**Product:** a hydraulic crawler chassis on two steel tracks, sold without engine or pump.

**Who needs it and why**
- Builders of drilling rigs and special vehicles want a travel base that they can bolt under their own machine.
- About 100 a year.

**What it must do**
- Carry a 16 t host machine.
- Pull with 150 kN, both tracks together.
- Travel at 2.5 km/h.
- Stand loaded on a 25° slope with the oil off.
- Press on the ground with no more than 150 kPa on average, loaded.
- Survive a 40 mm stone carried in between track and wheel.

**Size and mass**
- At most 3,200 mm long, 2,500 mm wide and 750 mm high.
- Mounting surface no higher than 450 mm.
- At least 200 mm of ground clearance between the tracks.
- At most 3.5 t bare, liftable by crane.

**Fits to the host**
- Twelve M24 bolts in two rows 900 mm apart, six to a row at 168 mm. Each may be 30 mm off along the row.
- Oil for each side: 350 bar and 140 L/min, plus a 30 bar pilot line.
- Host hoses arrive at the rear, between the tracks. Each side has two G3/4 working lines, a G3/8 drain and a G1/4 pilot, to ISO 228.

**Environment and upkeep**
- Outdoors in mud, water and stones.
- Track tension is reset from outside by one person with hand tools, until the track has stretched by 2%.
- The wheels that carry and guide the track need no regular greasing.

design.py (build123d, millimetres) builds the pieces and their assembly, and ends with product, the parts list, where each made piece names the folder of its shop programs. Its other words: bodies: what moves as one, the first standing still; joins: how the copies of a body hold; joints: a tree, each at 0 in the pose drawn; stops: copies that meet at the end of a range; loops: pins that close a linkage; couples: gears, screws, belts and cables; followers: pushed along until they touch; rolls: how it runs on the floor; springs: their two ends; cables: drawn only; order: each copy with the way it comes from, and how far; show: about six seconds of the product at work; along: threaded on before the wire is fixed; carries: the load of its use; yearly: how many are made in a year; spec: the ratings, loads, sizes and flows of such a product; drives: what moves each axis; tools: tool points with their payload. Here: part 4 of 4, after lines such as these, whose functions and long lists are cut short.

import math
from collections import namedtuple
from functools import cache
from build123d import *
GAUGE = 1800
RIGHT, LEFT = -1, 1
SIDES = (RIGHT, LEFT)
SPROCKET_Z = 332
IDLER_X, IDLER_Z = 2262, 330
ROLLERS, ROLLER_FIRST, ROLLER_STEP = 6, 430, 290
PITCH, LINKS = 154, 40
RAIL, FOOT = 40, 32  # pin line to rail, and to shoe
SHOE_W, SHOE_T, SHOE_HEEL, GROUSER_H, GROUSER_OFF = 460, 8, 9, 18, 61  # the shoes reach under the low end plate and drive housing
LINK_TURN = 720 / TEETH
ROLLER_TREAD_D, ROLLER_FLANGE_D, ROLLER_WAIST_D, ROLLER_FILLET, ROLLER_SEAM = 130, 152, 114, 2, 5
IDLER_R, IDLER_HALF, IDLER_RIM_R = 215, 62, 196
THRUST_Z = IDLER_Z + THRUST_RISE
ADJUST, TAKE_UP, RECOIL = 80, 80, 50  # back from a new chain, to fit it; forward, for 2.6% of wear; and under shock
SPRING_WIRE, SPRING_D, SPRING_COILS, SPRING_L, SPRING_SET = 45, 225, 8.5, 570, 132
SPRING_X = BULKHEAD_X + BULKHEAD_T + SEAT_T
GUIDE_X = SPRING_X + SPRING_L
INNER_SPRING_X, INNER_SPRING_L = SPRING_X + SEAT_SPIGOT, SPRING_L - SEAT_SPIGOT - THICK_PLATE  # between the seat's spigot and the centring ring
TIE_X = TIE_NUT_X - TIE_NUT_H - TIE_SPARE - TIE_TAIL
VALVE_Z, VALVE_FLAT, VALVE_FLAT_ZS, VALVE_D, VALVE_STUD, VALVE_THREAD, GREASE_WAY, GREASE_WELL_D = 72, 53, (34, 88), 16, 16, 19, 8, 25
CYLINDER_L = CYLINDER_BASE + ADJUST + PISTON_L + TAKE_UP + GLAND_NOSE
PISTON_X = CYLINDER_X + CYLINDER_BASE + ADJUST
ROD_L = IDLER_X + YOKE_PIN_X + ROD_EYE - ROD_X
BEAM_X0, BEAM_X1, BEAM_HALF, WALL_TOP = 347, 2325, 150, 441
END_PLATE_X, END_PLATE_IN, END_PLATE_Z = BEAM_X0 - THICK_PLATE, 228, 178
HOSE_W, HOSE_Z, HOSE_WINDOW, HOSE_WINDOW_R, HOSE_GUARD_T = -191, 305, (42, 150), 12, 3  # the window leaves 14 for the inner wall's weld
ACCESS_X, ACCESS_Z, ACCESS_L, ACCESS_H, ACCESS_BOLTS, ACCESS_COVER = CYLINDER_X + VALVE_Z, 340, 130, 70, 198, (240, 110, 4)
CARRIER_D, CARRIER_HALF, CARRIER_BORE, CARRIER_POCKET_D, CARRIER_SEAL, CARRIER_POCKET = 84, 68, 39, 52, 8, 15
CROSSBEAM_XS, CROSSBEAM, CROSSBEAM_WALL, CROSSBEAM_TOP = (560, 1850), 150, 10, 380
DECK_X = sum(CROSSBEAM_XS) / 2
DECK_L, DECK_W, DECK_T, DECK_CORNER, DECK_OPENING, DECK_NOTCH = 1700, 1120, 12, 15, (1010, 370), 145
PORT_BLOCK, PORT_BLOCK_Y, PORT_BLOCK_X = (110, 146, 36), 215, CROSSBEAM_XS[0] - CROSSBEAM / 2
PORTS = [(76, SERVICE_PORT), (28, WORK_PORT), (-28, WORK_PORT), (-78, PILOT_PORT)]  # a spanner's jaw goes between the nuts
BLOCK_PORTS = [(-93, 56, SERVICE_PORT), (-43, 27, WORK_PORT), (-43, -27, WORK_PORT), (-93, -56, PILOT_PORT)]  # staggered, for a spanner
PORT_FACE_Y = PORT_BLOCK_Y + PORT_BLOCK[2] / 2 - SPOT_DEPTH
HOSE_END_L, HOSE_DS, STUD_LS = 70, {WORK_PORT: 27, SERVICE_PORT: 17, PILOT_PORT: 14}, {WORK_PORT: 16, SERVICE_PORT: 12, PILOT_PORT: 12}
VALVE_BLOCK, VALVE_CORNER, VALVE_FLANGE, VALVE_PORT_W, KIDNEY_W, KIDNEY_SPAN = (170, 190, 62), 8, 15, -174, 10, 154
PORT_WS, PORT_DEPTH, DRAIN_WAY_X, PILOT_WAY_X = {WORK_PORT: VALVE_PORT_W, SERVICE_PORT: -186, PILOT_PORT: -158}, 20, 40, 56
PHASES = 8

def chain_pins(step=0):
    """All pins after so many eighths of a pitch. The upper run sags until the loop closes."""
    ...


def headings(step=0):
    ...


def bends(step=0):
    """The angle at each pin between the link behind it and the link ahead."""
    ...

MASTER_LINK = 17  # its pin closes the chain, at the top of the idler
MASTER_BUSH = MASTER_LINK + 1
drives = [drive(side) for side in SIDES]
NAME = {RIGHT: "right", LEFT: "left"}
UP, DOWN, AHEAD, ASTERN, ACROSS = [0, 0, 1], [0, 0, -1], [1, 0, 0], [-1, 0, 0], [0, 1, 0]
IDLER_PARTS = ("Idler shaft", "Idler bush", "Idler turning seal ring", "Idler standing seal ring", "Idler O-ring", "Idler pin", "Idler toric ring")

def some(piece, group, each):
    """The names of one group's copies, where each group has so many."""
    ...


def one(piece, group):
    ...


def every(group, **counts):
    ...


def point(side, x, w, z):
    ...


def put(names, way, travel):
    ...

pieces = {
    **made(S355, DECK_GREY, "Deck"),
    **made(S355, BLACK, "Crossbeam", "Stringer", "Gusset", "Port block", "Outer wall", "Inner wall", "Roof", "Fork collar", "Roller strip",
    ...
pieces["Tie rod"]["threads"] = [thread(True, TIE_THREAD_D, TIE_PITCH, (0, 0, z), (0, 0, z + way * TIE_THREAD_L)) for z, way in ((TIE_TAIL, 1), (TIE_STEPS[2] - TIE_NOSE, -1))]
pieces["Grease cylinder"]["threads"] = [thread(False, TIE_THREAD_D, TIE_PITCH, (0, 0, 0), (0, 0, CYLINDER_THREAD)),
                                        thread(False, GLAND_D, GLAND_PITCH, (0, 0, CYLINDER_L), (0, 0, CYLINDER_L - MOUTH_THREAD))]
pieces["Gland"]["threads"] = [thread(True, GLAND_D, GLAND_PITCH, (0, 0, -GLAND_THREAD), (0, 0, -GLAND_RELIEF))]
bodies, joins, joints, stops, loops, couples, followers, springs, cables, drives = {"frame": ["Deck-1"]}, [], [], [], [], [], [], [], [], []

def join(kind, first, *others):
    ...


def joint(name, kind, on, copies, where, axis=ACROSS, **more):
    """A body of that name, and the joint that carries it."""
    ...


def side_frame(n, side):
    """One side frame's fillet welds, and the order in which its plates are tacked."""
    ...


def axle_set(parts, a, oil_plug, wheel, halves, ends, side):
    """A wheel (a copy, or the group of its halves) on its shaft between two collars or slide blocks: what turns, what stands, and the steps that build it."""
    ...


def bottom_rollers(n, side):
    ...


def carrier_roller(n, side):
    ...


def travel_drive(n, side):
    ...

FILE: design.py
def tensioner(n, side):
    """Spring pack, grease cylinder, push rod and idler: built on the bench and slid into the beam from the front."""
    name, axis = NAME[side], point(side, IDLER_X, 0, IDLER_Z)
    tie, nut, spring, guide, cylinder, valve, gland, piston, cup, push_rod, yoke = every(
        n, Tie_rod=1, Tie_nut=1, Recoil_spring=1, Guide_plate=1, Grease_cylinder=1, Grease_valve=1, Gland=1, Piston=1, Piston_seal=1, Push_rod=1, Yoke=1)
    inner_spring, seat, centring, gland_bush, wiper = every(n, Inner_spring=1, Spring_seat=1, Centring_ring=1, Gland_bush=1, Wiper=1)
    rod_pin, yoke_pin, lock_pin, nut_pin = every(n, Rod_pin=1, Yoke_pin=1, Tie_lock_pin=1, Nut_pin=1)
    wear_rings, screws, out = some("Wear ring", n, 2), some("Yoke screw", n, 4), [0, side, 0]
    turning, standing, build = axle_set(IDLER_PARTS, n, one("Oil plug", 2 * ROLLERS + n), one("Idler", n), [one("Idler", n)], some("Slide block", n, 2), side)
    join("press", rod_pin, push_rod, piston)
    join("press", piston, cup)
    join("press", gland, gland_bush, wiper)
    join("press", yoke_pin, yoke)
    join("press", lock_pin, cylinder)
    join("press", nut_pin, tie)
    joint(f"{name} recoil", "slide", "frame", [cylinder, tie, nut, lock_pin, nut_pin, centring, guide, valve, gland, gland_bush, wiper], point(side, GUIDE_X, 0, THRUST_Z), AHEAD,
          range=[-RECOIL, 0])
    joint(f"{name} adjuster", "slide", f"{name} recoil", [yoke, piston, cup, push_rod, *wear_rings, *screws, rod_pin, yoke_pin, *standing], point(side, PISTON_X, 0, THRUST_Z), AHEAD,
          range=[-ADJUST, 0], holds_by="load")  # trapped grease holds it; the new chain ends its travel, and a worn one lets it go 80 further, to the gland
    joint(f"{name} idler", "hinge", f"{name} adjuster", turning, axis)
    stops.extend([{"joint": f"{name} recoil", "at": 0, "between": [nut, seat]}, {"joint": f"{name} recoil", "at": -RECOIL, "between": [tie, seat]},
                  {"joint": f"{name} adjuster", "at": -ADJUST, "between": [piston, cylinder]},
                  {"joint": f"{name} adjuster", "at": 0, "between": [one("Idler", n), one("Left link", n * LINKS + LINKS // 2)]}])
    for coil, x, length in ((spring, SPRING_X, SPRING_L), (inner_spring, INNER_SPRING_X, INNER_SPRING_L)):
        springs.append({"copy": coil, "from": ["frame", point(side, x, 0, THRUST_Z)], "to": [f"{name} recoil", point(side, x + length, 0, THRUST_Z)]})
    return [{"group": f"{name} tensioner", "steps": [
        {"put": [tie]}, put(centring, AHEAD, 120), put(guide, AHEAD, 80), put(cylinder, AHEAD, 70), put(lock_pin, out, 120), put(valve, out, 30),
        put([spring, inner_spring], ASTERN, GUIDE_X - TIE_X + 10), put(seat, ASTERN, 140), put(nut, ASTERN, 80), put(nut_pin, out, 60),
        {"group": f"{name} plunger", "steps": [{"put": [piston]}, put(cup, ASTERN, 30), put(wear_rings[0], ASTERN, 50), put(wear_rings[1], AHEAD, 40),
                                               put(push_rod, AHEAD, 70), put(rod_pin, UP, 80)]},
        put(f"@{name} plunger", AHEAD, CYLINDER_L - ADJUST),
        {"group": f"{name} gland", "steps": [{"put": [gland]}, put(gland_bush, ASTERN, 40), put(wiper, AHEAD, 20)]}, put(f"@{name} gland", AHEAD, ROD_L),
        {"group": f"{name} idler", "steps": build + [put(yoke, ASTERN, 200), put(screws, ASTERN, 60)]},
        put(f"@{name} idler", AHEAD, 70), put(yoke_pin, ACROSS, 110)]},
        put(f"@{name} tensioner", AHEAD, BEAM_X1 - TIE_X + 20)]


# No wiring: the host supplies oil at 350 bar and 140 L/min to each motor through the port blocks. Of each motor's four hoses the
# middle two drive the track: oil into the lower one forward, into the upper one in reverse, for the hub turns against the motor. The top one (G3/8)
# drains its case from above the barrel, and the bottom one (G1/4) carries the pilot pressure, 30 bar, that lifts its brake.
# When the host's valve is centred or its stop button drops the pump, the counterbalance valve shuts and the spring sets the brake.
def hoses_and_covers(n, side):
    out, inward = [0, side, 0], [0, -side, 0]
    block_y = side * (PORT_FACE_Y + HOSE_END_L)
    for (v, port), (x, z, _) in zip(PORTS, BLOCK_PORTS):
        bend_r = PORT_BLOCK_X + x - END_PLATE_X  # 120 and 70, for compact spiral hose of 19 bore, and braided of 10 and 6
        cables.append({"d": HOSE_DS[port], "finish": "black rubber", "through": [
            ["frame", point(side, VALVE_BLOCK[0] / 2 + HOSE_END_L, PORT_WS[port], SPROCKET_Z + v), AHEAD],
            ["frame", point(side, END_PLATE_X, HOSE_W, HOSE_Z + z), AHEAD],
            ["frame", point(side, PORT_BLOCK_X + x, HOSE_W - bend_r, HOSE_Z + z), inward], ["frame", [PORT_BLOCK_X + x, block_y, HOSE_Z + z], inward]]})
    ends, guard = every(n, Working_hose_end=4, Service_hose_end=2, Pilot_hose_end=2), one("Hose guard", n)
    cover, hatch, washers = one("Motor cover", n), one("Access cover", n), some("Cover washer", n, 4)
    signs = every(n, Instruction_plate=1, Hook_plate=2)
    join("glue", one("Outer wall", n), *signs)
    join("glue", hatch, one("Grease plate", n))
    return [put(guard, ASTERN, 40), {"put": every(n, Drain_plug=1, Pilot_plug=1) + ends[::2], "path": [[20, 0, 0], [0, -side * 120, 0]]}, put(ends[1::2], out, 30),
            put(cover, inward, 30), put(washers, inward, 20), put(some("Motor cover bolt", n, 4), inward, 40),
            put(hatch, out, 30), put(some("Access cover washer", n, 2), out, 20), put(some("Access cover bolt", n, 2), out, 30),
            put(signs + [one("Grease plate", n)], out, 20)]


def track_chain(n, side):
    """Forty sections. The first lies with its bush in a gap of the sprocket; the others hinge on from it both ways and meet on the idler."""
    name, pins, rest, meet, spacers = NAME[side], chain_pins(), bends(), LINKS // 2, some("Master spacer", n, 2)

    def of(piece, k, each=1):
        return some(piece, n * LINKS + k, each)

    def pin(k):
        return one("Master pin", n) if k == MASTER_LINK else one("Track pin", n * (LINKS - 1) + k - (k > MASTER_LINK))

    def bush(k):
        return one("Master bush", n) if k == MASTER_BUSH else one("Track bush", n * (LINKS - 1) + k - (k > MASTER_BUSH))

    def shoe_on(k):
        a = math.radians(headings()[k])
        return [put(of(piece, k, each), [math.sin(a), 0, math.cos(a)], 60) for piece, each in (("Shoe", 1), ("Track bolt", 4))]

    for k in [*range(meet), *range(LINKS - 1, meet - 1, -1)]:
        links, seals = of("Left link", k) + of("Right link", k), of("Chain seal", k, 2)
        parts = [*links, *seals, bush(k), pin(k), *of("Shoe", k), *of("Track bolt", k, 4), *of("Track nut", k, 4)]
        for link, seal in zip(links, seals):
            join("press", link, bush(k), seal, pin(k))
        if k == MASTER_LINK:
            parts += spacers
        hinge, holder = (k, k - 1) if k < meet else ((k + 1) % LINKS, (k + 1) % LINKS)
        where = point(side, pins[hinge][0], 0, pins[hinge][1])
        # The sprocket's teeth push each bush in turn and let it go
        joint(f"{name} link {k + 1}", "hinge", f"{name} link {holder + 1}" if k else f"{name} sprocket", parts, where, [0, 1 if k < meet else -1, 0],
              range=[-6 - rest[hinge], 36 - rest[hinge]], limp=True)
    loops.append({"between": [f"{name} link {meet}", f"{name} link {meet + 1}"], "at": point(side, pins[meet][0], 0, pins[meet][1]), "axis": ACROSS})

    # The chain is pressed together in one length, drawn round the wheels with the idler set back, and closed by its one master pin
    every_link = range(LINKS)
    pressed = [k for k in every_link if k != MASTER_LINK]
    build = [{"put": [bush(k) for k in every_link]}, put([pin(k) for k in pressed], ACROSS, 120)]
    for end, (hand, across) in enumerate((("Left link", ACROSS), ("Right link", [0, -1, 0]))):
        build += [put(spacers[end], across, 30), put(some("Chain seal", n, 2 * LINKS)[end::2], across, 30), put(some(hand, n, LINKS), across, 50),
                  put(some("Track nut", n, 4 * LINKS)[end::2], across, 50)]
    return [{"group": f"{name} chain", "steps": build + [step for k in pressed for step in shoe_on(k)]}, {"put": [f"@{name} chain"], "in_place": "wound"},
            put(pin(MASTER_LINK), [0, side, 0], 280), *shoe_on(MASTER_LINK)]


def travel(step):
    """The whole running gear after so many eighths of a pitch."""
    turn, way, meet = step * LINK_TURN / PHASES, step * PITCH / PHASES, LINKS // 2
    bend = [now - rest for now, rest in zip(bends(step), bends())]
    gear_moves = {"sprocket": turn, "link 1": headings(step)[0] - headings()[0] - turn,
                  "idler": math.degrees(way / (IDLER_R + RAIL)), "carrier roller": math.degrees(2 * way / CARRIER_D),
                  **{f"roller {k + 1}": math.degrees(2 * way / ROLLER_TREAD_D) for k in range(ROLLERS)},
                  **{f"link {k + 1}": bend[k] for k in range(1, meet - 1)}, **{f"link {k + 1}": bend[(k + 1) % LINKS] for k in range(meet + 1, LINKS)}}
    return {"move": {"roll": way, **{f"{NAME[side]} {name}": value for side in SIDES for name, value in gear_moves.items()}}, "seconds": 0.125, "steady": True}


crossbeams, stringers = some("Crossbeam", 0, 2), some("Stringer", 0, 2)
join("weld", "Deck-1", *crossbeams, *stringers)
join("weld", crossbeams[0], *some("Port block", 0, 2))
for k, crossbeam in enumerate(crossbeams):
    join("weld", crossbeam, *stringers, *some("Inner wall", 0, 2))
    for n in (0, 1):
        join("weld", some("Gusset", n, 2)[k], crossbeam, one("Inner wall", n))
order = [side_frame(0, RIGHT), side_frame(1, LEFT), {"put": ["@right side frame"]}, put(crossbeams, ACROSS, 60), put(stringers, UP, 180),
         put(some("Port block", 0, 2), ASTERN, 40), put("@left side frame", ACROSS, 60),
         *[put(some("Gusset", n, 2)[k], [way, -side, 0], 40) for n, side in enumerate(SIDES) for k, way in enumerate((1, -1))], put("Deck-1", UP, 320)]
for stage in (bottom_rollers, travel_drive, tensioner, carrier_roller, hoses_and_covers, track_chain):
    for n, side in enumerate(SIDES):
        order += stage(n, side)

PAYLOAD_KG = 16000
product = {
    "name": "Hydraulic steel track chassis",
    "yearly": 100,
    "pieces": pieces, "bodies": bodies, "joins": joins, "joints": joints, "stops": stops, "loops": loops, "couples": couples,
    "followers": followers, "springs": springs, "cables": cables, "drives": drives, "order": order,
    "tools": [{"on": "Deck-1", "at": [DECK_X, 0, CROSSBEAM_TOP + DECK_T], "payload_kg": PAYLOAD_KG}],
    "carries": [{"on": ["Deck-1"], "newtons": PAYLOAD_KG * 9.81}],
    "rolls": {"along": AHEAD, "wheels": []},  # its wheels run on the tracks, which it lays on the floor
    "show": [travel(step) for step in [*range(1, 2 * PHASES), *range(2 * PHASES, -2 * PHASES - 1, -1)]],
    "spec": {"grams": 3100000,
             "size": [2900, GAUGE + SHOE_W, 670],
             "flows": [{"of": "grease", "bar": 370, "bore": 2, "in": point(side, ACCESS_X, VALVE_FLAT + 40, THRUST_Z),
                        "out": point(side, PISTON_X - ADJUST / 2, 0, THRUST_Z)} for side in SIDES]},
}
